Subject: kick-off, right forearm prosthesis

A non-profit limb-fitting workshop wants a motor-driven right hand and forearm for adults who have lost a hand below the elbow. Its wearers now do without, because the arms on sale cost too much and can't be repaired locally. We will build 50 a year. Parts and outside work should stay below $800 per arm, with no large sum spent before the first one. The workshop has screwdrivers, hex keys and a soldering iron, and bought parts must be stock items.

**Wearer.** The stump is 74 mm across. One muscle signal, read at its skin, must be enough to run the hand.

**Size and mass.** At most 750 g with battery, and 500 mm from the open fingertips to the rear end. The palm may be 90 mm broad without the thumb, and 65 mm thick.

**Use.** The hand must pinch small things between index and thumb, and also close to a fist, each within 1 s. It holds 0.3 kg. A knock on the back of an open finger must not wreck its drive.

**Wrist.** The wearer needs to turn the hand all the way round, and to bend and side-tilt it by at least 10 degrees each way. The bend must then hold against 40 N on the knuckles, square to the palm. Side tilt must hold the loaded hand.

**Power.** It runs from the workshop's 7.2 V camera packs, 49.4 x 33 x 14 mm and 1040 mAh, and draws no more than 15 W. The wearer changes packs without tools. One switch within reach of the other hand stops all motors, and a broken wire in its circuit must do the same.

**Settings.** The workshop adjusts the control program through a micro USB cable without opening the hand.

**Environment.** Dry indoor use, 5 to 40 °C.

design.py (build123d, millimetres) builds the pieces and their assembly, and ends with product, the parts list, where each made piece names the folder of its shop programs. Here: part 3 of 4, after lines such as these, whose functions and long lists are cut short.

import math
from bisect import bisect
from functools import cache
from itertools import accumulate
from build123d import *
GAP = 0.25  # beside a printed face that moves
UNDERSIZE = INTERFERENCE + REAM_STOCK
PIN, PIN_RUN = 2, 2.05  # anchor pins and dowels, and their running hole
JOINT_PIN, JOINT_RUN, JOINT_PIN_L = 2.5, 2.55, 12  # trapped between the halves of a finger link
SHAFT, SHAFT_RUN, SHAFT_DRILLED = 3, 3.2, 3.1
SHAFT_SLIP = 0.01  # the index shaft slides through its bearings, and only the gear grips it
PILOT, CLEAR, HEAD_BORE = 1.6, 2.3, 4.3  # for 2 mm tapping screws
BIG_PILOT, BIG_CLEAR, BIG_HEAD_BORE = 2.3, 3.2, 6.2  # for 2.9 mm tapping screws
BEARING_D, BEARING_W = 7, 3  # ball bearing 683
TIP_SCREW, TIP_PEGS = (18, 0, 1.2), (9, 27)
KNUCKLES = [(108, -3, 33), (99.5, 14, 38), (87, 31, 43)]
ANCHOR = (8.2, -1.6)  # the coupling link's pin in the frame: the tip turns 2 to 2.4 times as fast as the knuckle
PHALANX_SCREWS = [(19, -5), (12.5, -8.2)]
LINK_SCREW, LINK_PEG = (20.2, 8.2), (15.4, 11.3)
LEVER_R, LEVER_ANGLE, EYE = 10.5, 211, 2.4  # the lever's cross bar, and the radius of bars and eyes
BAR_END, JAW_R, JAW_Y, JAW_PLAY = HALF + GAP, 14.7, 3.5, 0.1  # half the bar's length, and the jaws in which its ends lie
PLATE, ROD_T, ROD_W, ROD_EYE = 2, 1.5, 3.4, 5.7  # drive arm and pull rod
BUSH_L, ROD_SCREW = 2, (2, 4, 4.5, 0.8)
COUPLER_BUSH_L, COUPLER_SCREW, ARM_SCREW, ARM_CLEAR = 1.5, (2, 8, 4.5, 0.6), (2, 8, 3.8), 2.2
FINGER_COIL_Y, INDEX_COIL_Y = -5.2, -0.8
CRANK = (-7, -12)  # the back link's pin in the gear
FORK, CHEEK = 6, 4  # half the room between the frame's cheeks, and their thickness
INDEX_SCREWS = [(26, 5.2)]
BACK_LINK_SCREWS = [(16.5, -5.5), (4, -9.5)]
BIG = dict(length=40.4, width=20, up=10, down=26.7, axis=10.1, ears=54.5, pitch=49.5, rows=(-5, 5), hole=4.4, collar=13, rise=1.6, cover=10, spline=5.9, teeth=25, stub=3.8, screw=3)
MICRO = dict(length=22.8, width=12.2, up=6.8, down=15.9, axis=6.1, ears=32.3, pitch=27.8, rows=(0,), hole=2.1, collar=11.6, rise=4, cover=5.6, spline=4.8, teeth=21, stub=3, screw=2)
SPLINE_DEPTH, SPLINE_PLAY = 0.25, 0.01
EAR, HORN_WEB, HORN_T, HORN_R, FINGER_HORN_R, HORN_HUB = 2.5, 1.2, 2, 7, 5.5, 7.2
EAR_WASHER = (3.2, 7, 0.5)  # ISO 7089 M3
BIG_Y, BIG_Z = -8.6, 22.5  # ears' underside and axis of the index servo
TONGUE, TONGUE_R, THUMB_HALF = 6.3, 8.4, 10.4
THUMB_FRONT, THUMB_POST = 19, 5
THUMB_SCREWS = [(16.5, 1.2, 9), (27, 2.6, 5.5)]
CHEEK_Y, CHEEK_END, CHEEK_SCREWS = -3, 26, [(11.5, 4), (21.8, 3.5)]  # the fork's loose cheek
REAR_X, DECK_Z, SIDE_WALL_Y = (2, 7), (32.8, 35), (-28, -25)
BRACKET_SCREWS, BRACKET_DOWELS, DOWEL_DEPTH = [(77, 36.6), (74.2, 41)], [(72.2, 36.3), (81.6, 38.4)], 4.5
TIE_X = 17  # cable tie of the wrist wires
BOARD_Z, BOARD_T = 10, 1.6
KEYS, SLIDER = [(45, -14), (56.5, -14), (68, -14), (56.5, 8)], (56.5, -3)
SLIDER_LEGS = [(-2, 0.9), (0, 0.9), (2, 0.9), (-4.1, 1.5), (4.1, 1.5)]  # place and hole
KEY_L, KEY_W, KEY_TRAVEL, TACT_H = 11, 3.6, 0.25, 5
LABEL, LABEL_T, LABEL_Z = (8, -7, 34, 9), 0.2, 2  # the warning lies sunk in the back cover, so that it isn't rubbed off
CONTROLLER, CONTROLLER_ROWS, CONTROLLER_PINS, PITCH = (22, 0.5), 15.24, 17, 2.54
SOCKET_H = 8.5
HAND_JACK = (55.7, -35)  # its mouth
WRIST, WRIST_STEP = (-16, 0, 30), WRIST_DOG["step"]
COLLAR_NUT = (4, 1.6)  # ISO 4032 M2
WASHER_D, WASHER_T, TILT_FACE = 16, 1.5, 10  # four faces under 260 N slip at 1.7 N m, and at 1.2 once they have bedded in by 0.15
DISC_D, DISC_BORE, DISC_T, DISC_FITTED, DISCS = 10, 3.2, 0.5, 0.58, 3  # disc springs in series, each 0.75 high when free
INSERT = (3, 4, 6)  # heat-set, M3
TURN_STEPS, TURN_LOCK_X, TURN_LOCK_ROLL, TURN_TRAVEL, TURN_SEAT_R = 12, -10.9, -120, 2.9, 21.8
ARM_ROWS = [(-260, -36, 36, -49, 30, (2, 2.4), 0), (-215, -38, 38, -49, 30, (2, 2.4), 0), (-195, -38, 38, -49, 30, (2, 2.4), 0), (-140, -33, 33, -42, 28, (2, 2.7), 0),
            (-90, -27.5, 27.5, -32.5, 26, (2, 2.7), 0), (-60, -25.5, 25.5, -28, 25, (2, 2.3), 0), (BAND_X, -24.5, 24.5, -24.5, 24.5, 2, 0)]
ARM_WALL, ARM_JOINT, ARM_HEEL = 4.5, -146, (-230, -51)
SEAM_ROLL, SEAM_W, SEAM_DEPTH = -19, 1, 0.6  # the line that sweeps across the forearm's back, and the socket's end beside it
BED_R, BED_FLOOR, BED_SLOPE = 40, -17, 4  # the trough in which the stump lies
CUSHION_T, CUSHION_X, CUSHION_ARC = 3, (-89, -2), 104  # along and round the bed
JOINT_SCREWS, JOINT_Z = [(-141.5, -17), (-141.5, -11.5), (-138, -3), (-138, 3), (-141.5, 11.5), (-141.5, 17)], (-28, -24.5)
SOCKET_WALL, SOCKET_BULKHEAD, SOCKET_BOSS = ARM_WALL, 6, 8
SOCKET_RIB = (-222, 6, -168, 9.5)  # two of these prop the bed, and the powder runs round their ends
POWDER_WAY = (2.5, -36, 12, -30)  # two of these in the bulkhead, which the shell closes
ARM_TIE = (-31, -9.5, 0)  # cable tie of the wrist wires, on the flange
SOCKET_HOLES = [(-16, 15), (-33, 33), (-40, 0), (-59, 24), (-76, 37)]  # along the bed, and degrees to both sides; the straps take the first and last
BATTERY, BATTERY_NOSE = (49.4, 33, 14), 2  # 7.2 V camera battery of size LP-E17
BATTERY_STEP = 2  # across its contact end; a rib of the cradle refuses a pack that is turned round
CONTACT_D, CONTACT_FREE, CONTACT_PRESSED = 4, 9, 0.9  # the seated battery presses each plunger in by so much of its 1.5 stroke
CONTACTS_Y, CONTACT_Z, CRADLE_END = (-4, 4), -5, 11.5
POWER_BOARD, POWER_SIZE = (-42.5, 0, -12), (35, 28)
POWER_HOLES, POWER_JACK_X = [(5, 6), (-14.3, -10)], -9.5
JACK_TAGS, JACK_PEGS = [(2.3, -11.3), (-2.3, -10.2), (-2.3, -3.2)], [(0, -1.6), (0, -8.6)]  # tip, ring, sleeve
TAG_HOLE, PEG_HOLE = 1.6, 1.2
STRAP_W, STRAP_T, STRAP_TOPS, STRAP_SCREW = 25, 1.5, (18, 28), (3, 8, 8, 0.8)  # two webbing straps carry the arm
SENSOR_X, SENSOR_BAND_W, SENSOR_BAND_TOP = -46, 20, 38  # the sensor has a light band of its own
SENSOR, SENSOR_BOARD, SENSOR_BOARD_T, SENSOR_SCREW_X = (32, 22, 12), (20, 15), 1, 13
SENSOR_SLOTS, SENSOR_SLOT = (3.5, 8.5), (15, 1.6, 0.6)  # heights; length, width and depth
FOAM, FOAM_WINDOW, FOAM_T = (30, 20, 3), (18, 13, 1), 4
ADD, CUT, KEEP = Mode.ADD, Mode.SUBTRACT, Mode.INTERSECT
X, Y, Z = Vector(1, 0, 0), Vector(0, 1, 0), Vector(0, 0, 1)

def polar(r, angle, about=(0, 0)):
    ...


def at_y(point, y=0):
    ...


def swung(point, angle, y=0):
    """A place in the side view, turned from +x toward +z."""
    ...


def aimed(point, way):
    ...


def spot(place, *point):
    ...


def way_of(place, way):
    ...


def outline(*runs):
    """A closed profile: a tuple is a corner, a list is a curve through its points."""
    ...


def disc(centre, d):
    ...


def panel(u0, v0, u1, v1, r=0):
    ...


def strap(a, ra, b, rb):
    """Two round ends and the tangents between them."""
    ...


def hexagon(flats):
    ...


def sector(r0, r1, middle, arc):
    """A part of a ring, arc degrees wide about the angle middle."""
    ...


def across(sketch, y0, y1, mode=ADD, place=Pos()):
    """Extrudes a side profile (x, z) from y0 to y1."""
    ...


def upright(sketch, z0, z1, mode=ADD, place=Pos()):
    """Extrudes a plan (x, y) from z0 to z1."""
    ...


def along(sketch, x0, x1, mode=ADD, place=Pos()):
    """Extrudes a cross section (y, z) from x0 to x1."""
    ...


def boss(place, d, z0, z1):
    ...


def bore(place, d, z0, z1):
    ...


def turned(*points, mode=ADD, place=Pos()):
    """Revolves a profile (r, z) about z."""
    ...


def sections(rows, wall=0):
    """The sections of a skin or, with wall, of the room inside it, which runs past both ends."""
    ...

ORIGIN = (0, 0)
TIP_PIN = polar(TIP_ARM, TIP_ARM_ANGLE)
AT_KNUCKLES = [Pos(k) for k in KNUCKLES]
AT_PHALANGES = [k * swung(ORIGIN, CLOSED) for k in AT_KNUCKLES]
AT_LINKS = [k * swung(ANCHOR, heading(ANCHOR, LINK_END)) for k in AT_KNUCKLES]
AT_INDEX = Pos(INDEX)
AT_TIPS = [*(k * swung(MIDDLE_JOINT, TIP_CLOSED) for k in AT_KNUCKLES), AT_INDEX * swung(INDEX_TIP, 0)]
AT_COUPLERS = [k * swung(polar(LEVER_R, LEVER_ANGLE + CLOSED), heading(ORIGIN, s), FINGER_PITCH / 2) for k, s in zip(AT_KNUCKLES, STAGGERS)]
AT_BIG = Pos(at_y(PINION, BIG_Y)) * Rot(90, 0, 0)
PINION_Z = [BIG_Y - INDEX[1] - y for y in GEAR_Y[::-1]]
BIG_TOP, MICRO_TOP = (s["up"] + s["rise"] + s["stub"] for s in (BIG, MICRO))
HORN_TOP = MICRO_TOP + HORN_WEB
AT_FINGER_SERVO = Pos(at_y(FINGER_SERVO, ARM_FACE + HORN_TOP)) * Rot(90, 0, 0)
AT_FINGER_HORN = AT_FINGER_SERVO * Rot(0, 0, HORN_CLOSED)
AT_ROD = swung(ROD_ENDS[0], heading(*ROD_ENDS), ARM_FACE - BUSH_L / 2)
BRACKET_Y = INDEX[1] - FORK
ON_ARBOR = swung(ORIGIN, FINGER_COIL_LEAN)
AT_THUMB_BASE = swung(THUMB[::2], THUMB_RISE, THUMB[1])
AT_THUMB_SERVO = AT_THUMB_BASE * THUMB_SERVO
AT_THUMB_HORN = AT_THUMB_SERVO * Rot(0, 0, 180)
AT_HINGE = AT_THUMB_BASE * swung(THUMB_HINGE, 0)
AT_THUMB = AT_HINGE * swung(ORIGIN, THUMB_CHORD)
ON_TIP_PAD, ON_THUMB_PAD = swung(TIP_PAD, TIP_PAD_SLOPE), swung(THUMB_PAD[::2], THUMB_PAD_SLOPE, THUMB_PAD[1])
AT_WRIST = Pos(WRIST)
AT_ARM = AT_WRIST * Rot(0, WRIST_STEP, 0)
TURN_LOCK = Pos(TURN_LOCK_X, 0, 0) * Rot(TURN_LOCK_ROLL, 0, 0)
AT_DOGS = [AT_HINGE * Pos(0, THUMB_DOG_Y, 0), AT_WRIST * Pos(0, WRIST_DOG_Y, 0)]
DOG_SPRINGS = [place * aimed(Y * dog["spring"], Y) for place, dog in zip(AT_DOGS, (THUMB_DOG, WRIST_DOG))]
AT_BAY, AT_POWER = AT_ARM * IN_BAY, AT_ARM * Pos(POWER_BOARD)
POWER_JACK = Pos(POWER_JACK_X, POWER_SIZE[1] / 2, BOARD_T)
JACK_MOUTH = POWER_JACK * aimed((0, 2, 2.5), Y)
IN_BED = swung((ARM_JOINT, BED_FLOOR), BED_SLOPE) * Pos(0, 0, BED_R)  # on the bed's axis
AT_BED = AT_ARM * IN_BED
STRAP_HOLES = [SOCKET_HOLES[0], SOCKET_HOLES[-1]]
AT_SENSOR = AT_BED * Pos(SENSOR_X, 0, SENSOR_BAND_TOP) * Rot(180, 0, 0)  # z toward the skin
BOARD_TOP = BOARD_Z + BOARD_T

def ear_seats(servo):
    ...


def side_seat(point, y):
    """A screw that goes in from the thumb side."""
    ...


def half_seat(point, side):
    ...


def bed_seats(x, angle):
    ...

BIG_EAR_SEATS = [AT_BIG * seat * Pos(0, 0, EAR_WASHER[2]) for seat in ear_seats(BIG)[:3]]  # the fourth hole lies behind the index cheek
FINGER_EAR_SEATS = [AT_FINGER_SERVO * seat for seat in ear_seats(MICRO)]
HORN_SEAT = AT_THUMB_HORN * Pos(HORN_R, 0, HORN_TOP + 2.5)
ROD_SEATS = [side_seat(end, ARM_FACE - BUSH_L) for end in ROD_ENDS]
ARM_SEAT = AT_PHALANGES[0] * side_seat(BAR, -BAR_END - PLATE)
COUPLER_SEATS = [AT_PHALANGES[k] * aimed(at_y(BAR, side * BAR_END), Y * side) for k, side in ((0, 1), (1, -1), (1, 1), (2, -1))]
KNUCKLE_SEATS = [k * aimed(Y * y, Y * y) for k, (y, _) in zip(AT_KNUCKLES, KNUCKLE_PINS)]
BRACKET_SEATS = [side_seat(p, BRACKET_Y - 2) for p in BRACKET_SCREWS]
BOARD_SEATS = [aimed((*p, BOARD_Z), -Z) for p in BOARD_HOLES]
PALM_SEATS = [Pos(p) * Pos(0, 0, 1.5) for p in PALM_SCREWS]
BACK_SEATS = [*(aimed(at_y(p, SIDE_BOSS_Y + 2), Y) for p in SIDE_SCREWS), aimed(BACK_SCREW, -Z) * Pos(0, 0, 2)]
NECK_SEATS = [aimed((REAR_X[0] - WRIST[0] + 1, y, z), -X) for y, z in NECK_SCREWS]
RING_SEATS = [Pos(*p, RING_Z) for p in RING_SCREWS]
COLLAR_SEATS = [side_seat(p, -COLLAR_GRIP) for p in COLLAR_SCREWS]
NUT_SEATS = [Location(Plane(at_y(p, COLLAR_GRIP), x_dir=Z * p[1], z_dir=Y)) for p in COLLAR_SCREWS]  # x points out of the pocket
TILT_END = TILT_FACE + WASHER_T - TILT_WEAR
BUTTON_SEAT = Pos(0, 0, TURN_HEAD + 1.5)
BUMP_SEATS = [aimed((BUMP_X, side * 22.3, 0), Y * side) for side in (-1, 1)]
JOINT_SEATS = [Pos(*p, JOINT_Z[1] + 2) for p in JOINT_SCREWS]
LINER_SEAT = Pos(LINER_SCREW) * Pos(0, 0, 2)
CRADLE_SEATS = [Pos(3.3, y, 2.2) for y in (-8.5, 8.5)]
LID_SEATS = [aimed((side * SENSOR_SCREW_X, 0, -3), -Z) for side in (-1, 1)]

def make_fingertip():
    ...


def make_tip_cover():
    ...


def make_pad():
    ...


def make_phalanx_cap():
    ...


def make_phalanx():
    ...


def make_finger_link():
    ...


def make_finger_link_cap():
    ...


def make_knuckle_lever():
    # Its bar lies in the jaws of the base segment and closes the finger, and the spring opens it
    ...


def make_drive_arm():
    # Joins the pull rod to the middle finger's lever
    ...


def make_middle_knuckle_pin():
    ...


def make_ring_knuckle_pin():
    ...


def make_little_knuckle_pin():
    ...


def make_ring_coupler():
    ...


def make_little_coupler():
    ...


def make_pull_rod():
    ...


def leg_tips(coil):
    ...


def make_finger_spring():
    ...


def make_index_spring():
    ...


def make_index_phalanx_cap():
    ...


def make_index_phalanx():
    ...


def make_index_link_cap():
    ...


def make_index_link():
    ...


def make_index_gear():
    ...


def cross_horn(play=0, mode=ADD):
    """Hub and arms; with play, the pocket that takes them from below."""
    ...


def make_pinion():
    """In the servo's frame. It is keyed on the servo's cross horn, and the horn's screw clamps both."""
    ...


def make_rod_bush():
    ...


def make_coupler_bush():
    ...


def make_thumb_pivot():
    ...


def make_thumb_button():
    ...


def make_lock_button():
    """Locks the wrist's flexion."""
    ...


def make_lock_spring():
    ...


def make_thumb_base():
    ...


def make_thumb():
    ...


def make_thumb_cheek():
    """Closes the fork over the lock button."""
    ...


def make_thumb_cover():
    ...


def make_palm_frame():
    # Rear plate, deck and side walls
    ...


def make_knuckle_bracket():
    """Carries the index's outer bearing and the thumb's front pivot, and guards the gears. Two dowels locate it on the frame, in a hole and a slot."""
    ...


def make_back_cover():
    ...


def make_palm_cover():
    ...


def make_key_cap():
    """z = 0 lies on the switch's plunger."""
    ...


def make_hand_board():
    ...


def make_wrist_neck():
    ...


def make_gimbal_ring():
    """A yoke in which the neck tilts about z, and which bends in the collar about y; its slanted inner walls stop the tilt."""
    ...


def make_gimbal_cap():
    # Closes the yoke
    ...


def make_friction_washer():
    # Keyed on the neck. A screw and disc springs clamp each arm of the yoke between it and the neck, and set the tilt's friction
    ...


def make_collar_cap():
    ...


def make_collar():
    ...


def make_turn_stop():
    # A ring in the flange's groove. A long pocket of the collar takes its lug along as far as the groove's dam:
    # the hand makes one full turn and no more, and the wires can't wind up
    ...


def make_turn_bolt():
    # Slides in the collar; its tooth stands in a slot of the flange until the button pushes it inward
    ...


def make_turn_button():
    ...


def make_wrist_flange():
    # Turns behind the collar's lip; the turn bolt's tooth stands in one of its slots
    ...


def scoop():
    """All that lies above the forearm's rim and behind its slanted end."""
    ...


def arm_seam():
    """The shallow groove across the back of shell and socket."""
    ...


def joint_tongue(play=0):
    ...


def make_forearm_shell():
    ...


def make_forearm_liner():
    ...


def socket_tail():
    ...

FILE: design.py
def make_socket():
    # Hollow between bed and skin, with two ribs and a boss round each hole
    with BuildPart() as room:
        loft(sections(ARM_ROWS, SOCKET_WALL))
        across(panel(ARM_JOINT - SOCKET_BULKHEAD, -60, 0, 40), -45, 45, CUT)
        across(scoop(), -45, 45, CUT, Pos(2 * SOCKET_WALL, 0, -SOCKET_WALL))
        along(disc(ORIGIN, 2 * (BED_R + STRAP_T + SOCKET_WALL - 1)), -130, 10, CUT, IN_BED)
        upright(socket_tail(), -70, 20, CUT, Rot(SEAM_ROLL, 0, 0) * Pos(SOCKET_WALL, SOCKET_WALL, 0))
        rear, inner, front, outer = SOCKET_RIB
        for side in (-1, 1):
            upright(panel(rear, side * inner, front, side * outer, 1.5), -60, 0, CUT)
        for hole in SOCKET_HOLES:
            for seat in bed_seats(*hole):
                bore(IN_BED * seat, SOCKET_BOSS, -STRAP_SCREW[1] - SOCKET_WALL, 0)
    with BuildPart() as socket:
        loft(sections(ARM_ROWS))
        across(panel(ARM_JOINT, -60, 0, 40), -45, 45, CUT)
        across(scoop(), -45, 45, CUT)
        along(disc(ORIGIN, 2 * BED_R), -130, 10, CUT, IN_BED)
        upright(socket_tail(), -70, 20, CUT, Rot(SEAM_ROLL, 0, 0))
        fillet(socket.edges().filter_by(lambda edge: edge.center().X < ARM_JOINT - 1), 1.2)
        add(arm_seam(), mode=CUT)
        add(room.part, mode=CUT)
        y0, z0, y1, z1 = POWDER_WAY
        for side in (-1, 1):
            along(panel(side * y0, z0, side * y1, z1, 2.5), ARM_JOINT - SOCKET_BULKHEAD - 1, ARM_JOINT, CUT)
        upright(joint_tongue(), *JOINT_Z)
        for seat in JOINT_SEATS:
            bore(seat, CLEAR, -8, 0)
        for x, _ in STRAP_HOLES:  # the straps lie flush with the bed
            along(disc(ORIGIN, 2 * (BED_R + STRAP_T)), x - STRAP_W / 2 - 0.5, x + STRAP_W / 2 + 0.5, CUT, IN_BED)
        for hole in SOCKET_HOLES:
            for seat in bed_seats(*hole):
                bore(IN_BED * seat, BIG_PILOT, -STRAP_SCREW[1] - 0.8, 1)
    return socket.part


def make_socket_pad():
    # A lining of cloth-faced foam sheet, glued into the bed over the straps and their screws
    with BuildPart() as pad:
        along(sector(BED_R - CUSHION_T, BED_R, -90, CUSHION_ARC), *CUSHION_X)
    return pad.part


def make_battery_cradle():
    """Holds the two sprung contacts in front of the battery."""
    height = BATTERY[2]
    with BuildPart() as cradle:
        across(outline((0.6, 0.2), (5.9, 0.2), (12.1, 1.4 - height), (12.1, -height), (0.6, -height)), -21, CRADLE_END)
        along(outline((-21, 1), [(-21, -1), (-17, -8), (-9, -height - 0.2)], (15, -height - 0.2), (15, 1)), 0, 16, KEEP)
        upright(panel(6, -8, 16, 8), -10, 1, CUT)
        across(panel(0.4 - BATTERY_STEP, 0.3 - BATTERY_STEP, 1, 0.2), -20.5, CRADLE_END)  # key rib
        for y in CONTACTS_Y:
            along(disc((y, CONTACT_Z), CONTACT_D - UNDERSIZE), 0, 8, CUT)
            along(disc((y, CONTACT_Z), CONTACT_D + 1.4), 0, 1.1, CUT)  # the contact's collar bears here
        for seat in CRADLE_SEATS:
            bore(seat, PILOT, -8.6, 0)
    return cradle.part


def make_power_board():
    # Lies in the forearm in front of the battery
    with BuildPart() as board:
        extrude(panel(-POWER_SIZE[0] / 2, -POWER_SIZE[1] / 2, POWER_SIZE[0] / 2, POWER_SIZE[1] / 2), BOARD_T)
        for hole in POWER_HOLES:
            upright(disc(hole, 2.2), 0, BOARD_T, CUT)
        for places, d in ((JACK_TAGS, TAG_HOLE), (JACK_PEGS, PEG_HOLE)):
            for place in places:
                upright(disc(place, d), -BOARD_T, 0, CUT, POWER_JACK)
    return board.part


# Muscle sensor: z = 0 lies on its band, z points to the skin
def sensor_plan():
    return panel(-SENSOR[0] / 2, -SENSOR[1] / 2, SENSOR[0] / 2, SENSOR[1] / 2, 3)


def make_sensor_case():
    (length, width), height = SENSOR_BOARD, SENSOR[2]
    with BuildPart() as case:
        extrude(sensor_plan(), height)
        chamfer(case.edges().group_by(Axis.Z)[-1], 0.8)
        upright(panel(-length / 2 - GAP, -width / 2 - GAP, length / 2 + GAP, width / 2 + GAP), 0, height - 1.5, CUT)
        upright(panel(1.2 - length / 2, 1.2 - width / 2, length / 2 - 1.2, width / 2 - 1.2, 1), 0, height, CUT)
        across(panel(-1.2, -1, 1.2, 2.8, 1), -SENSOR[1], 0, CUT)  # cable way
        slot_l, slot_w, slot_depth = SENSOR_SLOT
        for z in SENSOR_SLOTS:
            for side in (-1, 1):
                along(panel(-slot_l / 2, z - slot_w / 2, slot_l / 2, z + slot_w / 2, 0.6), side * (SENSOR[0] / 2 - slot_depth), side * SENSOR[0], CUT)
        for seat in LID_SEATS:
            bore(seat, PILOT, -8.8, 0)
    return case.part


def make_sensor_lid():
    with BuildPart() as lid:
        extrude(sensor_plan(), -3)
        across(panel(-SENSOR_BAND_W / 2 - GAP, -STRAP_T, SENSOR_BAND_W / 2 + GAP, 0), -SENSOR[1], SENSOR[1], CUT)
        for seat in LID_SEATS:
            bore(seat, CLEAR, -3, 0)
    return lid.part


def make_sensor_foam():
    # Holds the sensor off the skin
    with BuildPart() as foam:
        with BuildSketch():
            RectangleRounded(*FOAM)
            RectangleRounded(*FOAM_WINDOW, mode=CUT)
        extrude(amount=FOAM_T)
    return foam.part


def make_sensor_board():
    # Lies behind the window of the sensor case
    with BuildPart() as board:
        extrude(panel(-SENSOR_BOARD[0] / 2, -SENSOR_BOARD[1] / 2, SENSOR_BOARD[0] / 2, SENSOR_BOARD[1] / 2), SENSOR_BOARD_T)
    return board.part


# Bought parts
def stump_loop(r, crown, width):
    """A band round the stump: a half circle about the bed's axis, and two arches up to a flat crown."""
    for grow, mode in ((STRAP_T, ADD), (0, CUT)):
        side, top = r + grow, crown + grow
        belly = Edge.make_three_point_arc((0, -side, 0), (0, 0, -side), (0, side, 0))
        arches = [Edge.make_bezier((0, s * side, 0), (0, s * side, 0.55 * top), (0, s * (27 + grow), top), (0, s * 12, top)) for s in (-1, 1)]
        extrude(Face(Wire([belly, *arches, Edge.make_line((0, -12, top), (0, 12, top))])), width / 2, both=True, mode=mode)


def cinch_strap(angle, crown):
    # Its end is drawn through a loop and laid back on itself
    with BuildPart() as band:
        stump_loop(BED_R, crown, STRAP_W)
        upright(panel(-STRAP_W / 2, -10, STRAP_W / 2, 12, 3), crown + STRAP_T, crown + 2 * STRAP_T)
        along(panel(-12, crown - 0.5, -5, crown + 2 * STRAP_T + 0.5, 1.5), -STRAP_W / 2 - 1.2, STRAP_W / 2 + 1.2)
        for seat in bed_seats(0, angle):
            bore(seat, STRAP_SCREW[0] + 0.1, -3, 1)
    return band.part


def make_front_strap():
    return cinch_strap(STRAP_HOLES[0][1], STRAP_TOPS[0])


def make_rear_strap():
    return cinch_strap(STRAP_HOLES[1][1], STRAP_TOPS[1])


def make_sensor_band():
    # Round the stump alone, so that the arm's weight doesn't bear on the sensor; tacked to the lining
    with BuildPart() as band:
        stump_loop(BED_R - CUSHION_T - STRAP_T, SENSOR_BAND_TOP, SENSOR_BAND_W)
    return band.part


def servo_case(s):
    rear = s["axis"] - s["length"]
    overhang = (s["ears"] - s["length"]) / 2
    with BuildPart() as case:
        upright(panel(rear, -s["width"] / 2, s["axis"], s["width"] / 2, 1), -s["down"], s["up"])
        upright(panel(rear - overhang, -s["width"] / 2, s["axis"] + overhang, s["width"] / 2, 1.5), 0, EAR)
        boss(Pos(), s["collar"], s["up"], s["up"] + s["rise"])
        boss(Pos(-s["collar"] / 2 - 0.15 * s["cover"], 0, 0), s["cover"], s["up"], s["up"] + s["rise"])
        bore(Pos(0, 0, s["up"] + s["rise"]), s["spline"] + 0.1, -4, 0)
        for seat in ear_seats(s):
            bore(seat, s["hole"], -EAR, 0)
    return case.part


def spline(s, play=0):
    return outline(*[polar(s["spline"] / 2 + play - SPLINE_DEPTH * (k % 2), k * 180 / s["teeth"]) for k in range(2 * s["teeth"])])


def servo_output(s):
    top = Pos(0, 0, s["up"] + s["rise"] + s["stub"])
    with BuildPart() as output:
        boss(top, s["spline"], -s["stub"] - 4, -s["stub"])
        upright(spline(s, -SPLINE_PLAY), -s["stub"], 0, ADD, top)
        bore(top, s["screw"], -5.5, 0)
    return output.part


def make_index_servo():
    return servo_case(BIG)


def make_index_servo_output():
    return servo_output(BIG)


def make_micro_servo():
    return servo_case(MICRO)


def make_micro_servo_output():
    return servo_output(MICRO)


def make_index_horn():
    with BuildPart() as horn:
        cross_horn()
        upright(spline(BIG), 0, BIG_TOP, CUT)
        bore(Pos(), 3.2, 0, PINION_Z[1])
    return horn.part


def servo_horn(reach, hole):
    with BuildPart() as horn:
        boss(Pos(), HORN_HUB, MICRO_TOP - 2.5, HORN_TOP)
        upright(strap(ORIGIN, 2.6, (reach, 0), EYE), HORN_TOP - HORN_T, HORN_TOP)
        upright(spline(MICRO), 0, MICRO_TOP, CUT)
        bore(Pos(), CLEAR, 0, HORN_TOP)
        bore(Pos(reach, 0, 0), hole, 0, HORN_TOP)
    return horn.part


def make_finger_horn():
    return servo_horn(FINGER_HORN_R, ROD_SCREW[0])


def make_thumb_horn():
    return servo_horn(HORN_R, PILOT)


def make_screw(d, length, head, high, pointed=True):
    """Pan head with a cross recess."""
    point = [(0.1 * d, -length), (d / 2, 0.8 * d - length)] if pointed else [(0.38 * d, -length), (d / 2, 0.12 * d - length)]
    with BuildPart() as screw:
        turned((0, -length), *point, (d / 2, 0), (head / 2, 0), (head / 2, 0.55 * high), (0.33 * head, high), (0, high))
        with Locations((0, 0, high)):
            for turn in (0, 90):
                Box(0.55 * head, 0.13 * head, high, rotation=(0, 0, turn), mode=CUT)
    return screw.part


def make_arm_screw():
    d, length, head = ARM_SCREW
    with BuildPart() as screw:
        turned((0, -length), (0.38 * d, -length), (d / 2, 0.12 * d - length), (d / 2, (d - head) / 2), (head / 2, 0), (0, 0))
        for turn in (0, 90):
            Box(0.5 * head, 0.13 * head, 1.2, rotation=(0, 0, turn), mode=CUT)
    return screw.part


def make_tilt_screw():
    """ISO 7380 M3 x 8."""
    with BuildPart() as screw:
        turned((0, -8), (1.15, -8), (1.5, -7.65), (1.5, 0), (2.85, 0), (2.85, 0.25), (2.6, 0.65), (1.3, 1.65), (0, 1.65))
        upright(hexagon(2), 0.6, 2, CUT)
    return screw.part


def make_disc_spring():
    """As fitted."""
    with BuildPart() as spring:
        turned((DISC_D / 2, 0), (DISC_D / 2, DISC_T), (DISC_BORE / 2, DISC_FITTED), (DISC_BORE / 2, DISC_FITTED - DISC_T))
    return spring.part


def make_collar_nut():
    with BuildPart() as nut:
        upright(hexagon(COLLAR_NUT[0]), 0, COLLAR_NUT[1])
        bore(Pos(), 2, 0, COLLAR_NUT[1])
    return nut.part


def make_dowel(d, length):
    with BuildPart() as dowel:
        boss(Pos(), d, 0, length)
        chamfer(dowel.edges().filter_by(GeomType.CIRCLE), d / 10)
    return dowel.part


def make_ring(inside, outside, z0, z1):
    with BuildPart() as ring:
        boss(Pos(), outside, z0, z1)
        bore(Pos(), inside, z0, z1)
    return ring.part


def make_tact_switch():
    with BuildPart() as switch:
        upright(panel(-3, -3, 3, 3), 0, 3.5)
        for y in (-2.25, 2.25):
            upright(panel(-4.5, y - 0.35, 4.5, y + 0.35), 0, 0.3)
        bore(Pos(), 3.6, 2 - KEY_TRAVEL, 4)
    return switch.part


def make_tact_plunger():
    with BuildPart() as plunger:
        boss(Pos(), 3.5, 2, TACT_H)
    return plunger.part


def make_power_switch():
    with BuildPart() as switch:
        upright(panel(-4.3, -2.2, 4.3, 2.2), 0, 4.5)
        upright(panel(-2, -0.8, 2, 0.8), 2, 5, CUT)
        for x, hole in SLIDER_LEGS:  # clipped to clear the index servo
            upright(panel(x - 0.15, 0.2 - hole / 2, x + 0.15, hole / 2 - 0.2), -BOARD_T - 0.4, 0)
    return switch.part


def make_power_slider():
    with BuildPart() as slider:
        upright(panel(0, -0.75, 2, 0.75), 2, 9.5)
    return slider.part


def make_controller():
    """Arduino Micro, 48 x 18, with its pin strips; z = 0 lies on the sockets."""
    reach = CONTROLLER_PINS * PITCH / 2
    with BuildPart() as module:
        upright(panel(-9, -24, 9, 24, 1), 2.5, 4.1)
        for x in (-CONTROLLER_ROWS / 2, CONTROLLER_ROWS / 2):
            upright(panel(x - 1.25, -reach, x + 1.25, reach), 0, 2.5)
        with Locations((0, 0, -2.5)), GridLocations(CONTROLLER_ROWS, PITCH, 2, CONTROLLER_PINS):
            Box(0.64, 0.64, 5)
        across(panel(-3.75, 4, 3.75, 6.7, 0.8), -25, -19.5)  # micro USB socket
        across(panel(-3.45, 4.4, 3.45, 6.3, 0.6), -25, -20.5, CUT)
        upright(panel(-3.5, -3.5, 3.5, 3.5), 4.1, 5, ADD, Rot(0, 0, 45))
    return module.part


def make_pin_socket():
    with BuildPart() as strip:
        upright(panel(-1.25, -CONTROLLER_PINS * PITCH / 2, 1.25, CONTROLLER_PINS * PITCH / 2), 0, SOCKET_H)
        with Locations((0, 0, SOCKET_H - 3)), GridLocations(1, PITCH, 1, CONTROLLER_PINS):
            Box(0.6, 0.6, 6, mode=CUT)
    return strip.part


def make_hand_jack():
    """For a 3.5 mm plug; the front of its case lies at y = 0."""
    with BuildPart() as jack:
        across(panel(-4.5, 0, 4.5, 12.6, 0.4), 0, 14)
        across(disc((0, 8.8), 6), -1.5, 0)
        across(disc((0, 8.8), 3.6), -1.5, 13, CUT)
    return jack.part


def make_sensor_jack():
    """For a 3.5 mm plug; the board's edge lies at y = 0."""
    with BuildPart() as jack:
        across(panel(-3.05, 0, 3.05, 5), -12.1, 0)
        across(disc((0, 2.5), 4.98), 0, 2)
        across(disc((0, 2.5), 3.48), -12.1, 2, CUT)
        for x, y in JACK_TAGS:
            upright(panel(x - 0.15, y - 0.6, x + 0.15, y + 0.6), -2.5, 0)
        for peg in JACK_PEGS:
            upright(disc(peg, 1.1), -1, 0)
    return jack.part


def make_sensor_plug():
    with BuildPart() as plug:
        turned((0, -14), (1, -14), (1.75, -12.5), (1.75, 0), (3.5, 0), (3.5, 13), (2.2, 18), (0, 18))
    return plug.part


def label_outline(play=0):
    x0, y0, x1, y1 = LABEL
    return panel(x0 - play, y0 - play, x1 + play, y1 + play, 2)


def make_warning_label():
    with BuildPart() as label:
        upright(label_outline(), LABEL_Z - LABEL_T, LABEL_Z)
    return label.part


def make_battery():
    length, width, height = BATTERY
    with BuildPart() as battery:
        along(panel(-width / 2, -height, width / 2, 0, 2.5), -length, 0)
        upright(panel(-length - 5, -width / 2, 0, width / 2, BATTERY_NOSE), -height, 0, KEEP)
        across(panel(-BATTERY_STEP, -BATTERY_STEP, 0, 0), -width, width, CUT)
    return battery.part


def make_battery_contact():
    """At its working length, with the domed plunger pressed in by the battery."""
    r, fitted = CONTACT_D / 2, CONTACT_FREE - CONTACT_PRESSED
    with BuildPart() as contact:
        turned([(0, 0), (0.7, 0.17), (1.2, 0.6)], (r + 0.5, 0.6), (r + 0.5, 1.1), (r, 1.1), (r, 6.5), (0.7, 6.5), (0.7, fitted), (0, fitted))
    return contact.part


# Where the screws and pins sit, by what they hold; z of each place points the way that the part comes from
FINGERS = ["middle", "ring", "little"]
INDEX_SPRING = AT_INDEX * swung(ORIGIN, 180, INDEX_COIL_Y)
AT_SPRINGS = [p * ON_ARBOR * Pos(0, FINGER_COIL_Y, 0) for p in AT_PHALANGES]
AT_KEYS = [Pos(*key, BOARD_Z) * Rot(180, 0, 0) for key in KEYS]
AT_SLIDER = Pos(*SLIDER, BOARD_Z) * Rot(180, 0, 0)
AT_BEARINGS = [AT_INDEX * aimed(Y * side * FORK, Y * side) for side in (1, -1)]
AT_TILTS = [AT_WRIST * Rot(turn, 0, 0) for turn in (180, 0)]
DISC_STACK = [Pos(0, 0, TILT_FACE + WASHER_T + (k + k % 2) * DISC_FITTED) * Rot(180 * (k % 2), 0, 0) for k in range(DISCS)]
KNUCKLE_PIN = {f: f"{f.title()} knuckle pin-1" for f in FINGERS}
FASTENERS = {
    "Screw 2x6": {
        **{f"{f} tip": [tip * Pos(TIP_SCREW)] for f, tip in zip([*FINGERS, "index"], AT_TIPS)},
        "turn button": [AT_ARM * TURN_LOCK * BUTTON_SEAT], "thumb horn": [HORN_SEAT], "palm cover": PALM_SEATS,
        "power board": [AT_POWER * Pos(*hole, BOARD_T) for hole in POWER_HOLES]},
    "Screw 2x8": {
        **{f"{f} phalanx": [p * half_seat(s, -1) for s in PHALANX_SCREWS] for f, p in zip(FINGERS, AT_PHALANGES)},
        **{f"{f} link": [p * half_seat(LINK_SCREW, -1)] for f, p in zip(FINGERS, AT_LINKS)},
        "index phalanx": [AT_INDEX * half_seat(s, 1) for s in INDEX_SCREWS],
        "index link": [AT_INDEX * half_seat(s, 1) for s in BACK_LINK_SCREWS],
        "finger servo": FINGER_EAR_SEATS,
        "thumb servo": [AT_THUMB_SERVO * s for s in ear_seats(MICRO)],
        "thumb": [AT_THUMB * aimed(s, -Z) for s in THUMB_SCREWS],
        "thumb cheek": [AT_THUMB * side_seat(s, CHEEK_Y - 2) for s in CHEEK_SCREWS],
        "bracket": BRACKET_SEATS, "hand board": BOARD_SEATS, "back cover": BACK_SEATS,
        "neck": [AT_WRIST * s for s in NECK_SEATS],
        "cradle": [AT_BAY * s for s in CRADLE_SEATS],
        "liner": [AT_ARM * LINER_SEAT],
        "sensor": [AT_SENSOR * s for s in LID_SEATS]},
    "Screw 2x12": {"gimbal": [AT_WRIST * s for s in RING_SEATS], "socket": [AT_ARM * s for s in JOINT_SEATS]},
    "Screw 2.9x9.5": {"index servo": BIG_EAR_SEATS, "forearm": [AT_ARM * s for s in BUMP_SEATS]},
    "Strap screw": {"straps": [AT_BED * seat for hole in STRAP_HOLES for seat in bed_seats(*hole)]},
    "Pin 2x8": {
        **{f"{f} anchor": [k * side_seat(ANCHOR, 4)] for f, k in zip(FINGERS, AT_KNUCKLES)},
        "dowels": [side_seat(p, BRACKET_Y + DOWEL_DEPTH) for p in BRACKET_DOWELS]},
    "Pin 2.5x12": {
        **{f"{f} joint": [tip * side_seat(ORIGIN, JOINT_PIN_L / 2)] for f, tip in zip([*FINGERS, "index"], AT_TIPS)},
        **{f"{f} front pin": [tip * side_seat(TIP_PIN, JOINT_PIN_L / 2)] for f, tip in zip([*FINGERS, "index"], AT_TIPS)},
        "crank": [AT_INDEX * side_seat(CRANK, JOINT_PIN_L / 2)]},
}


def seats(piece):
    return [seat for group in FASTENERS[piece].values() for seat in group]


def fasteners(*roles):
    """Name and place of each screw or pin in these roles."""
    found = {}
    for piece, groups in FASTENERS.items():
        listed = [(role, seat) for role, group in groups.items() for seat in group]
        found |= {f"{piece}-{n}": seat for n, (role, seat) in enumerate(listed, 1) if role in roles}
    return found


def copies(piece, count):
    return [f"{piece}-{n}" for n in range(1, count + 1)]


def put(names, way=None, travel=60, **more):
    step = {"put": [names] if isinstance(names, str) else list(names), **more}
    return step if way is None else step | {"from": way, "travel": travel}


def driven(*roles, travel=90):
    return [put(name, way_of(seat, Z), travel) for name, seat in fasteners(*roles).items()]


def hinge(name, on, moves, at, axis=-Y, **more):
    return {"name": name, "type": "hinge", "on": on, "moves": moves, "at": at, "axis": axis, **more}


def slide(name, on, moves, at, axis, travel, **more):
    return {"name": name, "type": "slide", "on": on, "moves": moves, "at": at, "axis": axis, "range": [0, travel], **more}


def wound(copy, coil, place, *bodies):
    return {"copy": copy} | {end: [body, spot(place, tip)] for end, body, tip in zip(("from", "to"), bodies, leg_tips(coil))}


def poses(pose, *moves):
    """Each move keeps the other joints where they stand."""
    return [{"move": (pose := pose | move), "seconds": seconds} for seconds, move in moves]


def finger_module(finger, n, rear, front, first, last=()):
    """A finger is stacked on its far halves and closed by its near ones, over slave pins that line up its open bores."""
    return [{"group": f"{finger} tip", "steps": [put(f"Fingertip-{n}"), put(f"Tip cover-{n}", way_of(AT_TIPS[n - 1], -Z), 20), *driven(f"{finger} tip"),
                                                  put(f"Pad-{n}", way_of(AT_TIPS[n - 1] * ON_TIP_PAD, Z), 10)]},
            {"group": finger, "steps": [put(rear[0]), *driven(f"{finger} joint"), put(front[0], -Y), *driven(f"{finger} front pin"), put(f"@{finger} tip", -Y), *first,
                                        put(front[1], -Y), *last, put(rear[1], -Y), *driven(f"{finger} link", f"{finger} phalanx")]}]


def finger_steps(finger, n, way, *hung):
    """Builds a finger, with what hangs on its lever, and pins it to its lug from that way."""
    steps = finger_module(finger, n, (f"Phalanx-{n}", f"Phalanx cap-{n}"), (f"Finger link cap-{n}", f"Finger link-{n}"), [put(f"Knuckle lever-{n}", -Y)], [put(f"Finger spring-{n}", -Y)])
    steps[-1]["steps"] += hung
    tipped = {"at": KNUCKLES[n - 1], "axis": Y, "angle": 20}
    return [*steps, put(f"@{finger}", at_y(polar(1, -10)), 70, turn=tipped), put(KNUCKLE_PIN[finger], way, 23), put(fasteners(f"{finger} anchor"), Y)]


def coupler_eye(n, way):
    return [put(f"Coupler bush-{n}", way), put(f"Coupler screw-{n}", way)]


if __name__ == "__main__":
    fingertip, tip_cover, pad, finger_spring, knuckle_lever = make_fingertip(), make_tip_cover(), make_pad(), make_finger_spring(), make_knuckle_lever()
    base_half, base_cap, link_half, link_cap = make_phalanx(), make_phalanx_cap(), make_finger_link(), make_finger_link_cap()
    rod_bush, thumb_pivot, lock_spring, washer = make_rod_bush(), make_thumb_pivot(), make_lock_spring(), make_friction_washer()
    key_cap, tact_switch, tact_plunger, pin_socket, contact = make_key_cap(), make_tact_switch(), make_tact_plunger(), make_pin_socket(), make_battery_contact()
    micro_servo, micro_output = make_micro_servo(), make_micro_servo_output()
    tapping = {length: make_screw(2, length, 3.8, 1.66) for length in (6, 8, 12)} | {9.5: make_screw(2.9, 9.5, 5.5, 2.4)}
    horn_screw, pinion_screw, rod_screw = make_screw(2, 5, 4, 1.6, False), make_screw(3, 6, 5.6, 2.4, False), make_screw(*ROD_SCREW, False)
    dowel, ear_washer = make_dowel(JOINT_PIN, JOINT_PIN_L), make_ring(*EAR_WASHER[:2], 0, EAR_WASHER[2])
    short_dowel = make_dowel(PIN, 8)

    coupler_bush, coupler_screw, strap_screw = make_coupler_bush(), make_screw(*COUPLER_SCREW, False), make_screw(*STRAP_SCREW)
    tilt_screw, disc_spring, insert = make_tilt_screw(), make_disc_spring(), make_ring(*INSERT[:2], -INSERT[2], 0)
    collar_screw, collar_nut = make_screw(2, 12, 4, 1.6, False), make_collar_nut()
    inner_ring, outer_ring = make_ring(SHAFT, 4.3, 0, BEARING_W), make_ring(4.4, BEARING_D, 0, BEARING_W)

    assembly = Compound(children=[
        AT_ARM * make_forearm_shell(),  # Forearm shell-1
        AT_ARM * make_forearm_liner(),  # Forearm liner-1
        AT_ARM * make_socket(),  # Socket-1
        AT_BED * make_socket_pad(),  # Socket pad-1
        AT_BED * Pos(STRAP_HOLES[0][0], 0, 0) * make_front_strap(),  # Front strap-1
        AT_BED * Pos(STRAP_HOLES[1][0], 0, 0) * make_rear_strap(),  # Rear strap-1
        AT_BED * Pos(SENSOR_X, 0, 0) * make_sensor_band(),  # Sensor band-1
        AT_SENSOR * make_sensor_case(),  # Sensor case-1
        AT_SENSOR * make_sensor_lid(),  # Sensor lid-1
        AT_SENSOR * Pos(0, 0, SENSOR[2]) * make_sensor_foam(),  # Sensor foam-1
        AT_SENSOR * Pos(0, 0, SENSOR[2] - 2.5) * make_sensor_board(),  # Sensor board-1
        AT_BAY * make_battery(),  # Battery-1
        AT_BAY * make_battery_cradle(),  # Battery cradle-1
        *[AT_BAY * aimed((0, y, CONTACT_Z), X) * contact for y in CONTACTS_Y],  # Battery contact
        AT_POWER * make_power_board(),  # Power board-1
        AT_POWER * POWER_JACK * make_sensor_jack(),  # Sensor jack-1
        AT_POWER * JACK_MOUTH * make_sensor_plug(),  # Sensor plug-1
        AT_ARM * make_wrist_flange(),  # Wrist flange-1
        AT_ARM * make_collar(),  # Collar-1
        AT_ARM * make_collar_cap(),  # Collar cap-1
        *[AT_ARM * seat * collar_screw for seat in COLLAR_SEATS],  # Collar screw
        *[AT_ARM * seat * collar_nut for seat in NUT_SEATS],  # Collar nut
        AT_ARM * make_turn_stop(),  # Turn stop-1
        AT_ARM * TURN_LOCK * make_turn_button(),  # Turn button-1
        AT_ARM * TURN_LOCK * make_turn_bolt(),  # Turn bolt-1
        AT_WRIST * make_gimbal_ring(),  # Gimbal ring-1
        AT_WRIST * make_gimbal_cap(),  # Gimbal cap-1
        AT_WRIST * make_wrist_neck(),  # Wrist neck-1
        *[place * Pos(0, 0, TILT_END) * insert for place in AT_TILTS],  # Tilt insert
        *[place * Pos(0, 0, TILT_FACE) * washer for place in AT_TILTS],  # Friction washer
        *[place * layer * disc_spring for place in AT_TILTS for layer in DISC_STACK],  # Disc spring
        *[place * Pos(0, 0, TILT_FACE + WASHER_T + DISCS * DISC_FITTED) * tilt_screw for place in AT_TILTS],  # Tilt screw
        AT_DOGS[0] * make_thumb_button(),  # Thumb button-1
        AT_DOGS[1] * make_lock_button(),  # Lock button-1
        *[place * lock_spring for place in DOG_SPRINGS],  # Lock spring
        AT_ARM * TURN_LOCK * Pos(0, 0, TURN_SEAT_R) * lock_spring,  # Lock spring-3
        Pos() * make_palm_frame(),  # Palm frame-1
        Pos() * make_knuckle_bracket(),  # Knuckle bracket-1
        Pos() * make_back_cover(),  # Back cover-1
        Pos() * make_warning_label(),  # Warning label-1
        Pos() * make_palm_cover(),  # Palm cover-1
        Pos(0, 0, BOARD_Z) * make_hand_board(),  # Hand board-1
        Pos(*CONTROLLER, BOARD_TOP + SOCKET_H) * make_controller(),  # Controller-1
        *[Pos(CONTROLLER[0] + side * CONTROLLER_ROWS / 2, CONTROLLER[1], BOARD_TOP) * pin_socket for side in (-1, 1)],  # Pin socket
        Pos(*HAND_JACK, BOARD_TOP) * make_hand_jack(),  # Hand jack-1
        *[place * tact_switch for place in AT_KEYS],  # Key switch
        *[place * tact_plunger for place in AT_KEYS],  # Key plunger
        *[place * Pos(0, 0, TACT_H) * key_cap for place in AT_KEYS],  # Key cap
        AT_SLIDER * make_power_switch(),  # Power switch-1
        AT_SLIDER * make_power_slider(),  # Power slider-1
        AT_BIG * make_index_servo(),  # Index servo-1
        AT_BIG * make_index_servo_output(),  # Index servo output-1
        AT_BIG * make_pinion(),  # Pinion-1
        AT_BIG * make_index_horn(),  # Index horn-1
        AT_BIG * Pos(0, 0, PINION_Z[1]) * pinion_screw,  # Pinion screw-1
        *[seat * Pos(0, 0, -EAR_WASHER[2]) * ear_washer for seat in BIG_EAR_SEATS],  # Ear washer
        *[place * micro_servo for place in (AT_FINGER_SERVO, AT_THUMB_SERVO)],  # Micro servo
        *[place * micro_output for place in (AT_FINGER_HORN, AT_THUMB_HORN)],  # Micro servo output
        *[place * Pos(0, 0, HORN_TOP) * horn_screw for place in (AT_FINGER_SERVO, AT_THUMB_SERVO)],  # Horn screw
        AT_FINGER_HORN * make_finger_horn(),  # Finger horn-1
        AT_THUMB_HORN * make_thumb_horn(),  # Thumb horn-1
        AT_ROD * make_pull_rod(),  # Pull rod-1
        *[seat * rod_bush for seat in ROD_SEATS],  # Rod bush
        *[seat * rod_screw for seat in ROD_SEATS],  # Rod screw
        AT_PHALANGES[0] * Pos(0, -BAR_END - PLATE, 0) * make_drive_arm(),  # Drive arm-1
        ARM_SEAT * make_arm_screw(),  # Arm screw-1
        *[seat * Pos(0, 0, COUPLER_BUSH_L) * coupler_bush for seat in COUPLER_SEATS],  # Coupler bush
        *[seat * Pos(0, 0, COUPLER_BUSH_L) * coupler_screw for seat in COUPLER_SEATS],  # Coupler screw
        AT_COUPLERS[0] * make_ring_coupler(),  # Ring coupler-1
        AT_COUPLERS[1] * make_little_coupler(),  # Little coupler-1
        *[place * knuckle_lever for place in AT_PHALANGES],  # Knuckle lever
        *[place * base_half for place in AT_PHALANGES],  # Phalanx
        *[place * base_cap for place in AT_PHALANGES],  # Phalanx cap
        *[place * link_half for place in AT_LINKS],  # Finger link
        *[place * link_cap for place in AT_LINKS],  # Finger link cap
        *[place * finger_spring for place in AT_SPRINGS],  # Finger spring
        INDEX_SPRING * make_index_spring(),  # Index spring-1
        *[place * fingertip for place in AT_TIPS],  # Fingertip
        *[place * tip_cover for place in AT_TIPS],  # Tip cover
        *[place * ON_TIP_PAD * pad for place in AT_TIPS],  # Pad
        AT_INDEX * make_index_gear(),  # Index gear-1
        AT_INDEX * side_seat(ORIGIN, FORK + BEARING_W) * make_dowel(SHAFT - SHAFT_SLIP, 2 * (FORK + BEARING_W)),  # Index shaft-1
        *[place * inner_ring for place in AT_BEARINGS],  # Bearing inner ring
        *[place * outer_ring for place in AT_BEARINGS],  # Bearing outer ring
        AT_INDEX * make_index_phalanx(),  # Index phalanx-1
        AT_INDEX * make_index_phalanx_cap(),  # Index phalanx cap-1
        AT_INDEX * make_index_link(),  # Index link-1
        AT_INDEX * make_index_link_cap(),  # Index link cap-1
        AT_THUMB_BASE * make_thumb_base(),  # Thumb base-1
        AT_THUMB * make_thumb(),  # Thumb-1
        AT_THUMB * make_thumb_cheek(),  # Thumb cheek-1
        AT_THUMB * make_thumb_cover(),  # Thumb cover-1
        AT_THUMB * ON_THUMB_PAD * pad,  # Pad-5
        AT_THUMB_BASE * aimed(X * (THUMB_FRONT + GAP + THUMB_POST), X) * thumb_pivot,  # Thumb pivot-1
        AT_HINGE * aimed(Y * (THUMB_HALF - 1.3), Y) * thumb_pivot,  # Thumb pivot-2
        *[seat * tapping[6] for seat in seats("Screw 2x6")],  # Screw 2x6
        *[seat * tapping[8] for seat in seats("Screw 2x8")],  # Screw 2x8
        *[seat * tapping[12] for seat in seats("Screw 2x12")],  # Screw 2x12
        *[seat * tapping[9.5] for seat in seats("Screw 2.9x9.5")],  # Screw 2.9x9.5
        *[seat * dowel for seat in seats("Pin 2.5x12")],  # Pin 2.5x12
        *[seat * short_dowel for seat in seats("Pin 2x8")],  # Pin 2x8
        *[seat * strap_screw for seat in seats("Strap screw")],  # Strap screw
        KNUCKLE_SEATS[0] * make_middle_knuckle_pin(),  # Middle knuckle pin-1
        KNUCKLE_SEATS[1] * make_ring_knuckle_pin(),  # Ring knuckle pin-1
        KNUCKLE_SEATS[2] * make_little_knuckle_pin(),  # Little knuckle pin-1
    ])

    WHITE, BLACK, DARK = "#f4f4ee plastic", "black plastic", "#3a3a3c plastic"
    printed = {
        WHITE: ["Forearm shell", "Socket", "Sensor case", "Sensor lid", "Wrist flange", "Collar", "Collar cap", "Back cover", "Palm cover", "Key cap", "Pinion",
                "Ring coupler", "Little coupler", "Knuckle lever", "Phalanx", "Phalanx cap", "Finger link", "Finger link cap", "Tip cover",
                "Index phalanx", "Index phalanx cap", "Index link", "Index link cap", "Thumb cover"],
        BLACK: ["Forearm liner", "Battery cradle", "Fingertip", "Thumb", "Thumb cheek"],
        DARK: ["Turn button", "Turn bolt", "Turn stop", "Gimbal ring", "Gimbal cap", "Wrist neck", "Lock button", "Thumb button", "Palm frame", "Knuckle bracket", "Index gear", "Thumb base"]}
    made = {name: ("PA12", finish) for finish, names in printed.items() for name in names} | {
        "Pad": ("rubber NBR", "black rubber"), "Friction washer": ("stainless steel 304", "stainless steel"), "Sensor foam": ("foam", "black rubber"),
        "Socket pad": ("foam", "#deded8 plastic"), "Pull rod": ("stainless steel 304", "stainless steel"), "Drive arm": ("aluminium 6061-T6", "aluminium"),
        "Rod bush": ("brass C360", "brass"), "Coupler bush": ("brass C360", "brass"), "Thumb pivot": ("stainless steel 303", "stainless steel"),
        **{f"{f.title()} knuckle pin": ("stainless steel 303", "stainless steel") for f in FINGERS},
        **{name: ("stainless spring steel 301", "stainless steel") for name in ("Finger spring", "Index spring", "Lock spring")},
        "Hand board": ("FR4", "red plastic"), "Power board": ("FR4", "red plastic"), "Sensor board": ("FR4", "red plastic")}

    def spline_thread(s, pitch):
        top = s["up"] + s["rise"] + s["stub"]
        return [{"male": False, "d": s["screw"], "pitch": pitch, "from": [0, 0, top], "to": [0, 0, top - 5.5]}]

    def forming_thread(d, length, *_, start=0):
        return [{"male": True, "d": d, "pitch": -0.45 * d, "from": [0, 0, -start], "to": [0, 0, -length]}]

    def unit(name, material, finish, grams, **more):
        return {"bought": name, "material": material, "finish": finish, "grams": grams, **more}

    big, micro = "standard hobby servo 40.4 x 20, plastic gears, 180 deg, 0.4 N m at 6 V", "micro hobby servo 22.8 x 12.2, metal gears, 180 deg, 0.18 N m at 4.8 V"
    tact, slider = "push switch with return dome, 6 x 6 x 5, pads at 8 x 4.5, 1.6 N, 0.25 travel", "slide switch SPDT, 8.6 x 4.4, 2 mm travel, lever 5, legs clipped, 12 V 0.1 A"
    bought = {
        "Index servo": unit(big, "pa6, glass-filled", BLACK, 38.8), "Index servo output": unit(big, "brass", "brass", 1.2, threads=spline_thread(BIG, 0.5)),
        "Micro servo": unit(micro, "pa6, glass-filled", DARK, 12.7), "Micro servo output": unit(micro, "brass", "brass", 0.7, threads=spline_thread(MICRO, 0.4)),
        "Index horn": unit("servo cross horn, 25 teeth, arms trimmed to 14", "pom", WHITE, 0.3),
        "Finger horn": unit("aluminium servo horn, 21 teeth, tapped M2 at 5.5", "aluminium", "aluminium", 0.3,
                            threads=[{"male": False, "d": 2, "pitch": 0.4, "from": [FINGER_HORN_R, 0, HORN_TOP], "to": [FINGER_HORN_R, 0, HORN_TOP - HORN_T]}]),
        "Rod screw": unit("wafer head screw M2 x 4 with locking patch", "steel", "zinc steel", 0.17,
                          threads=[{"male": True, "d": 2, "pitch": 0.4, "from": [0, 0, 0], "to": [0, 0, -ROD_SCREW[1]]}]),
        "Coupler screw": unit("wafer head screw for plastics 2 x 8, cross recess", "steel", "zinc steel", 0.24, threads=forming_thread(*COUPLER_SCREW)),
        "Arm screw": unit("countersunk screw for plastics 2 x 8, cross recess", "steel", "zinc steel", 0.2, threads=forming_thread(*ARM_SCREW, start=1)),
        "Strap screw": unit("wafer head screw for plastics 3 x 8, cross recess", "stainless steel", "stainless steel", 0.6, threads=forming_thread(*STRAP_SCREW)),
        "Disc spring": unit("disc spring 10 x 3.2 x 0.5, free height 0.75, 260 N at 0.58", "spring steel", "blackened steel", 0.28),
        "Thumb horn": unit("aluminium servo horn, 21 teeth, 1.6 mm hole at 7", "aluminium", "aluminium", 0.3),
        "Battery": unit("camera battery LP-E17, lithium-ion 7.2 V 1040 mAh, flat end contacts, with protection and thermistor", "abs", "#2b2b2d plastic", 45),
        "Battery contact": unit("spring-loaded contact 4 x 9 free, domed plunger, 1.5 stroke, 1.5 N at 8.1 long, collar, solder cup, 3 A", "brass", "brass", 0.6),
        "Controller": unit("Arduino Micro controller module, 5 V 16 MHz", "FR4", "#1d4f6b plastic", 13),
        "Pin socket": unit("pin socket 1 x 17, 2.54 pitch", "pa6", BLACK, 1.2),
        "Hand jack": unit("upright jack socket 3.5 mm, stereo, 9 x 12.6 x 14", "pa6", DARK, 2),
        "Sensor jack": unit("flat jack socket 3.5 mm, stereo, 6.1 x 14.1 x 5, three tags and two pegs", "pa6, glass-filled", BLACK, 0.35),
        "Sensor plug": unit("jack plug 3.5 mm, stereo, to solder", "pvc", BLACK, 2.5),
        "Key switch": unit(tact, "pa6", BLACK, 0.25), "Key plunger": unit(tact, "pom", WHITE, 0.03),
        "Power switch": unit(slider, "steel", "zinc steel", 0.37), "Power slider": unit(slider, "pom", BLACK, 0.05),
        **{f"{end} strap": unit(f"hook-and-loop cinch strap 25 x {length}, non-stretch webbing", "fabric", "black rubber", grams) for end, length, grams in (("Front", 350, 9), ("Rear", 400, 10))},
        "Sensor band": unit("elastic hook-and-loop strap 20 x 300, webbing", "fabric", "black rubber", 7),
        "Warning label": unit("blank vinyl label 26 x 16, self-adhesive, to be lettered: Don't lean on this hand", "pvc", "#f2c32c plastic", 0.1),
        "Collar screw": {"bought": "ISO7045 M2x12"}, "Collar nut": {"bought": "ISO4032 M2"}, "Tilt insert": {"bought": "INSERT M3x6"},
        "Bearing inner ring": {"bought": "BEARING 683"}, "Bearing outer ring": {"bought": "BEARING 683"},
        "Pinion screw": {"bought": "ISO7045 M3x6"}, "Horn screw": {"bought": "ISO7045 M2x5"}, "Tilt screw": {"bought": "ISO7380 M3x8"},  # these go in with thread lock
        "Pin 2.5x12": {"bought": "ISO2338 2.5x12"}, "Pin 2x8": {"bought": "ISO2338 2x8"}, "Ear washer": {"bought": "ISO7089 M3"},
        "Index shaft": unit("ground shaft for miniature bearings, 3 f6 x 18", "stainless steel", "stainless steel", 1),
        **{name: {"bought": name.replace("Screw", "TAPPING")} for name in FASTENERS if name.startswith("Screw")}}

    numbered = list(zip(FINGERS, (1, 2, 3), AT_KNUCKLES, AT_PHALANGES, AT_TIPS))
    keys = range(1, len(KEYS) + 1)
    disc_springs = copies("Disc spring", 2 * DISCS)
    arm_x, arm_z, swing_axis, bay_x = way_of(AT_ARM, X), way_of(AT_ARM, Z), way_of(AT_THUMB_BASE, X), way_of(AT_BAY, X)
    turn_out, bed_x, bed_z = way_of(AT_ARM * TURN_LOCK, Z), way_of(AT_BED, X), way_of(AT_BED, Z)
    wrist_set = {"wrist turn": 0, "wrist flexion": 0, "wrist tilt": 0}
    on_their_dogs = {f"{f} yield": 0 for f in FINGERS}

    # Rails: VBAT, 7.2 V from the battery, fused at 2.6 A. +5V5, 3 A from the converter on the power board, for servos, sensor and, through a diode, the controller.
    # CONTROL, the battery fused at 0.1 A, goes to the power switch and comes back as ENABLE, which starts the converter and shuts the controller's USB supply.
    # The switch is the only stop: opened, or with either wire broken, it cuts +5V5. USB feeds the controller alone.
    # Index servo: 0.9 A stalled, fuse holds 0.75 A (0.58 at 50 C) and trips at 1.5 A, pulses from D3, shunt to A3, header J4.
    # Finger and thumb servo: 0.7 A stalled, fuses hold 0.5 A (0.39 at 50 C) and trip at 1 A, D5 and D6, shunts to A2 and A1, headers J3 and J2.
    # Fuse and shunt leave a stalled servo 5 V. In a grip the controller eases it back to its rated third of that current.
    # Muscle sensor: 15 mA, fuse 0.1 A, by its lead to the forearm's jack and through the wrist to A0. Keys: D8 and D10 to D12.
    def in_arm(*points):
        return [spot(AT_ARM, point) for point in points]

    def servo_lead(net, ref, copy, place, servo, amps, after, run, holds):
        """The servo's own lead, shortened by soldering near the header, so that it keeps its own plug."""
        ends = {"servo": {"on": copy, "by": "lead", "at": spot(place, servo["axis"], 0, 4 - servo["down"]), "out": way_of(place, X), "row": way_of(place, Y), "pitch": 1},
                "header": {"board": "Hand board-1", "ref": ref, "keyed": "named on the board; the supply is the middle pin"}}
        cores = [(net, "yellow", 0.01), (f"V_{net}", "red", amps), (f"RETURN_{net}", "brown", amps)]
        return {"name": f"{net.title()} lead", "after": after, "ends": ends, "holds": holds, "runs": [["servo", *run, "header"]],
                "wires": [[name, f"servo.{n}", f"header.{n}", f"AWG28 flex {colour}", load] for n, (name, colour, load) in enumerate(cores, 1)]}

    def tie(*at):
        return {"tie": {"tie": "Palm frame-1", "at": at, "along": -X}}

    harnesses = [
        servo_lead("THUMB", "J2", "Micro servo-2", AT_THUMB_SERVO, MICRO, 0.7, "@thumb",
                   [37, (60, -31.5, 29), (55, -29, 26), (49, -24, 25.5), "tie", 76, (34, -22.5, 26), (28, -17, 29.5), (29, -9, 30), (33, 4, 30), (39, 14, 33.5), (43, 20, 35)],
                   tie(BIG_EAR_SEATS[0].position.X, SIDE_WALL_Y[1] + 0.9, BIG_Z)),  # round the side wall's web between two screwdriver holes
        servo_lead("FINGERS", "J3", "Micro servo-1", AT_FINGER_SERVO, MICRO, 0.7, "@board", [32, (45, 15, 43), (47, 21.5, 39)], {}),
        servo_lead("INDEX", "J4", "Index servo-1", AT_BIG, BIG, 0.9, "@board",
                   [31, (90, 18, 22.5), (85, 24, 23), "dab", 50, (61, 28, 23), (53, 29, 27), (51, 29, 34), (51, 26, 38)],
                   {"dab": {"by": "glue", "on": "Palm frame-1", "at": (71.5, 25, 24.9), "along": -X}}),
        {"name": "Wrist", "after": "Wrist neck-1",
         "ends": {"hand": {"board": "Hand board-1", "ref": "J1"},
                  "arm": {"board": "Power board-1", "ref": "J2", "after": "@forearm", "fitted_in_place": True}},
         "holds": tie(TIE_X, 0, DECK_Z[0] - 2) | {"arm tie": {"tie": "Wrist flange-1", "at": spot(AT_ARM, ARM_TIE), "along": -arm_x, "after": "Collar cap-1"}},
         "runs": [["hand", 62, (35, 21, 28), (27, 26, 29.5), (18, 20, 29.5), (24, 12, 29.5), (28, 5, 30),
                   "tie", 80, (6, 0, 30), WRIST, *in_arm((-14, 0, 0), (-21, -6, -2)), "arm tie", 32, *in_arm((-37, -7, 4), (-40, -1, 7), (-43, 5, 6)), "arm"]],
         "wires": [[net, f"hand.{n}", f"arm.{n}", f"{size} silicone {colour}", amps] for n, (net, size, colour, amps) in enumerate(
             [("+5V5", "AWG22", "red", 2.3), ("GND", "AWG22", "black", 2.3), ("ENABLE", "AWG26", "blue", 0.01), ("SENSE", "AWG26", "yellow", 0.01), ("CONTROL", "AWG26", "orange", 0.05)], 1)]},
        *({"name": f"Battery {pole}", "after": f"Battery contact-{n}",
           "ends": {"contact": {"on": f"Battery contact-{n}", "by": "solder", "at": spot(AT_BAY, CONTACT_FREE - CONTACT_PRESSED, y, CONTACT_Z), "out": bay_x},
                    "pad": {"board": "Power board-1", "ref": ref, "out": arm_z, "after": "@converter"}},
           "runs": [["contact", 42, spot(AT_BAY, 14, y, 0), spot(AT_BAY, 17, y, 7), "pad"]],
           "wires": [[net, "contact.1", "pad.1", f"AWG22 silicone {colour}", 1.8]]}
          for n, (y, pole, ref, net, colour) in enumerate(zip(CONTACTS_Y, ("plus", "minus"), ("J1", "J4"), ("VBAT", "GND"), ("red", "black")), 1)),
        {"name": "Sensor lead", "after": "@sensor",
         "ends": {"pads": {"board": "Sensor board-1", "ref": "J1", "out": bed_z},
                  "plug": {"on": "Sensor jack-1", "drawn": "Sensor plug-1", "by": "jack 3", "at": spot(AT_POWER * JACK_MOUTH, 0, 0, 18), "out": Y}},
         "holds": {"notch": {"by": "glue", "on": "Sensor case-1", "at": spot(AT_SENSOR, 0, 1.5 - SENSOR[1] / 2, 1.6), "along": Y}},
         "runs": [["pads", 18, "notch"], {"via": ["notch", 200, *in_arm((-188, 22, 48), (-165, 45, 36), (-110, 44, 4), (-66, 50, -8)), "plug"], "cover": "sleeve"}],
         "wires": [[net, f"pads.{n}", f"plug.{n}", f"AWG28 silicone {colour}", 0.02] for n, (net, colour) in enumerate([("+5V5", "red"), ("SENSE", "white"), ("GND", "black")], 1)]}]

    product = {
        "name": "HACKberry prosthetic hand",
        "yearly": 50,
        "pieces": {name: {"folder": name.lower().replace(" ", "_"), "material": material, "finish": finish} for name, (material, finish) in made.items()} | bought,
        "bodies": {
            "forearm": ["Forearm shell-1"],
            "collar": ["Collar-1", "Collar cap-1", "Lock spring-3", *copies("Collar screw", 2), *copies("Collar nut", 2)],
            "turn stop": ["Turn stop-1"],
            "turn button": ["Turn bolt-1", "Turn button-1", *fasteners("turn button")],
            "gimbal": ["Gimbal ring-1", "Gimbal cap-1", "Lock spring-2", *fasteners("gimbal")],
            "flexion button": ["Lock button-1"],
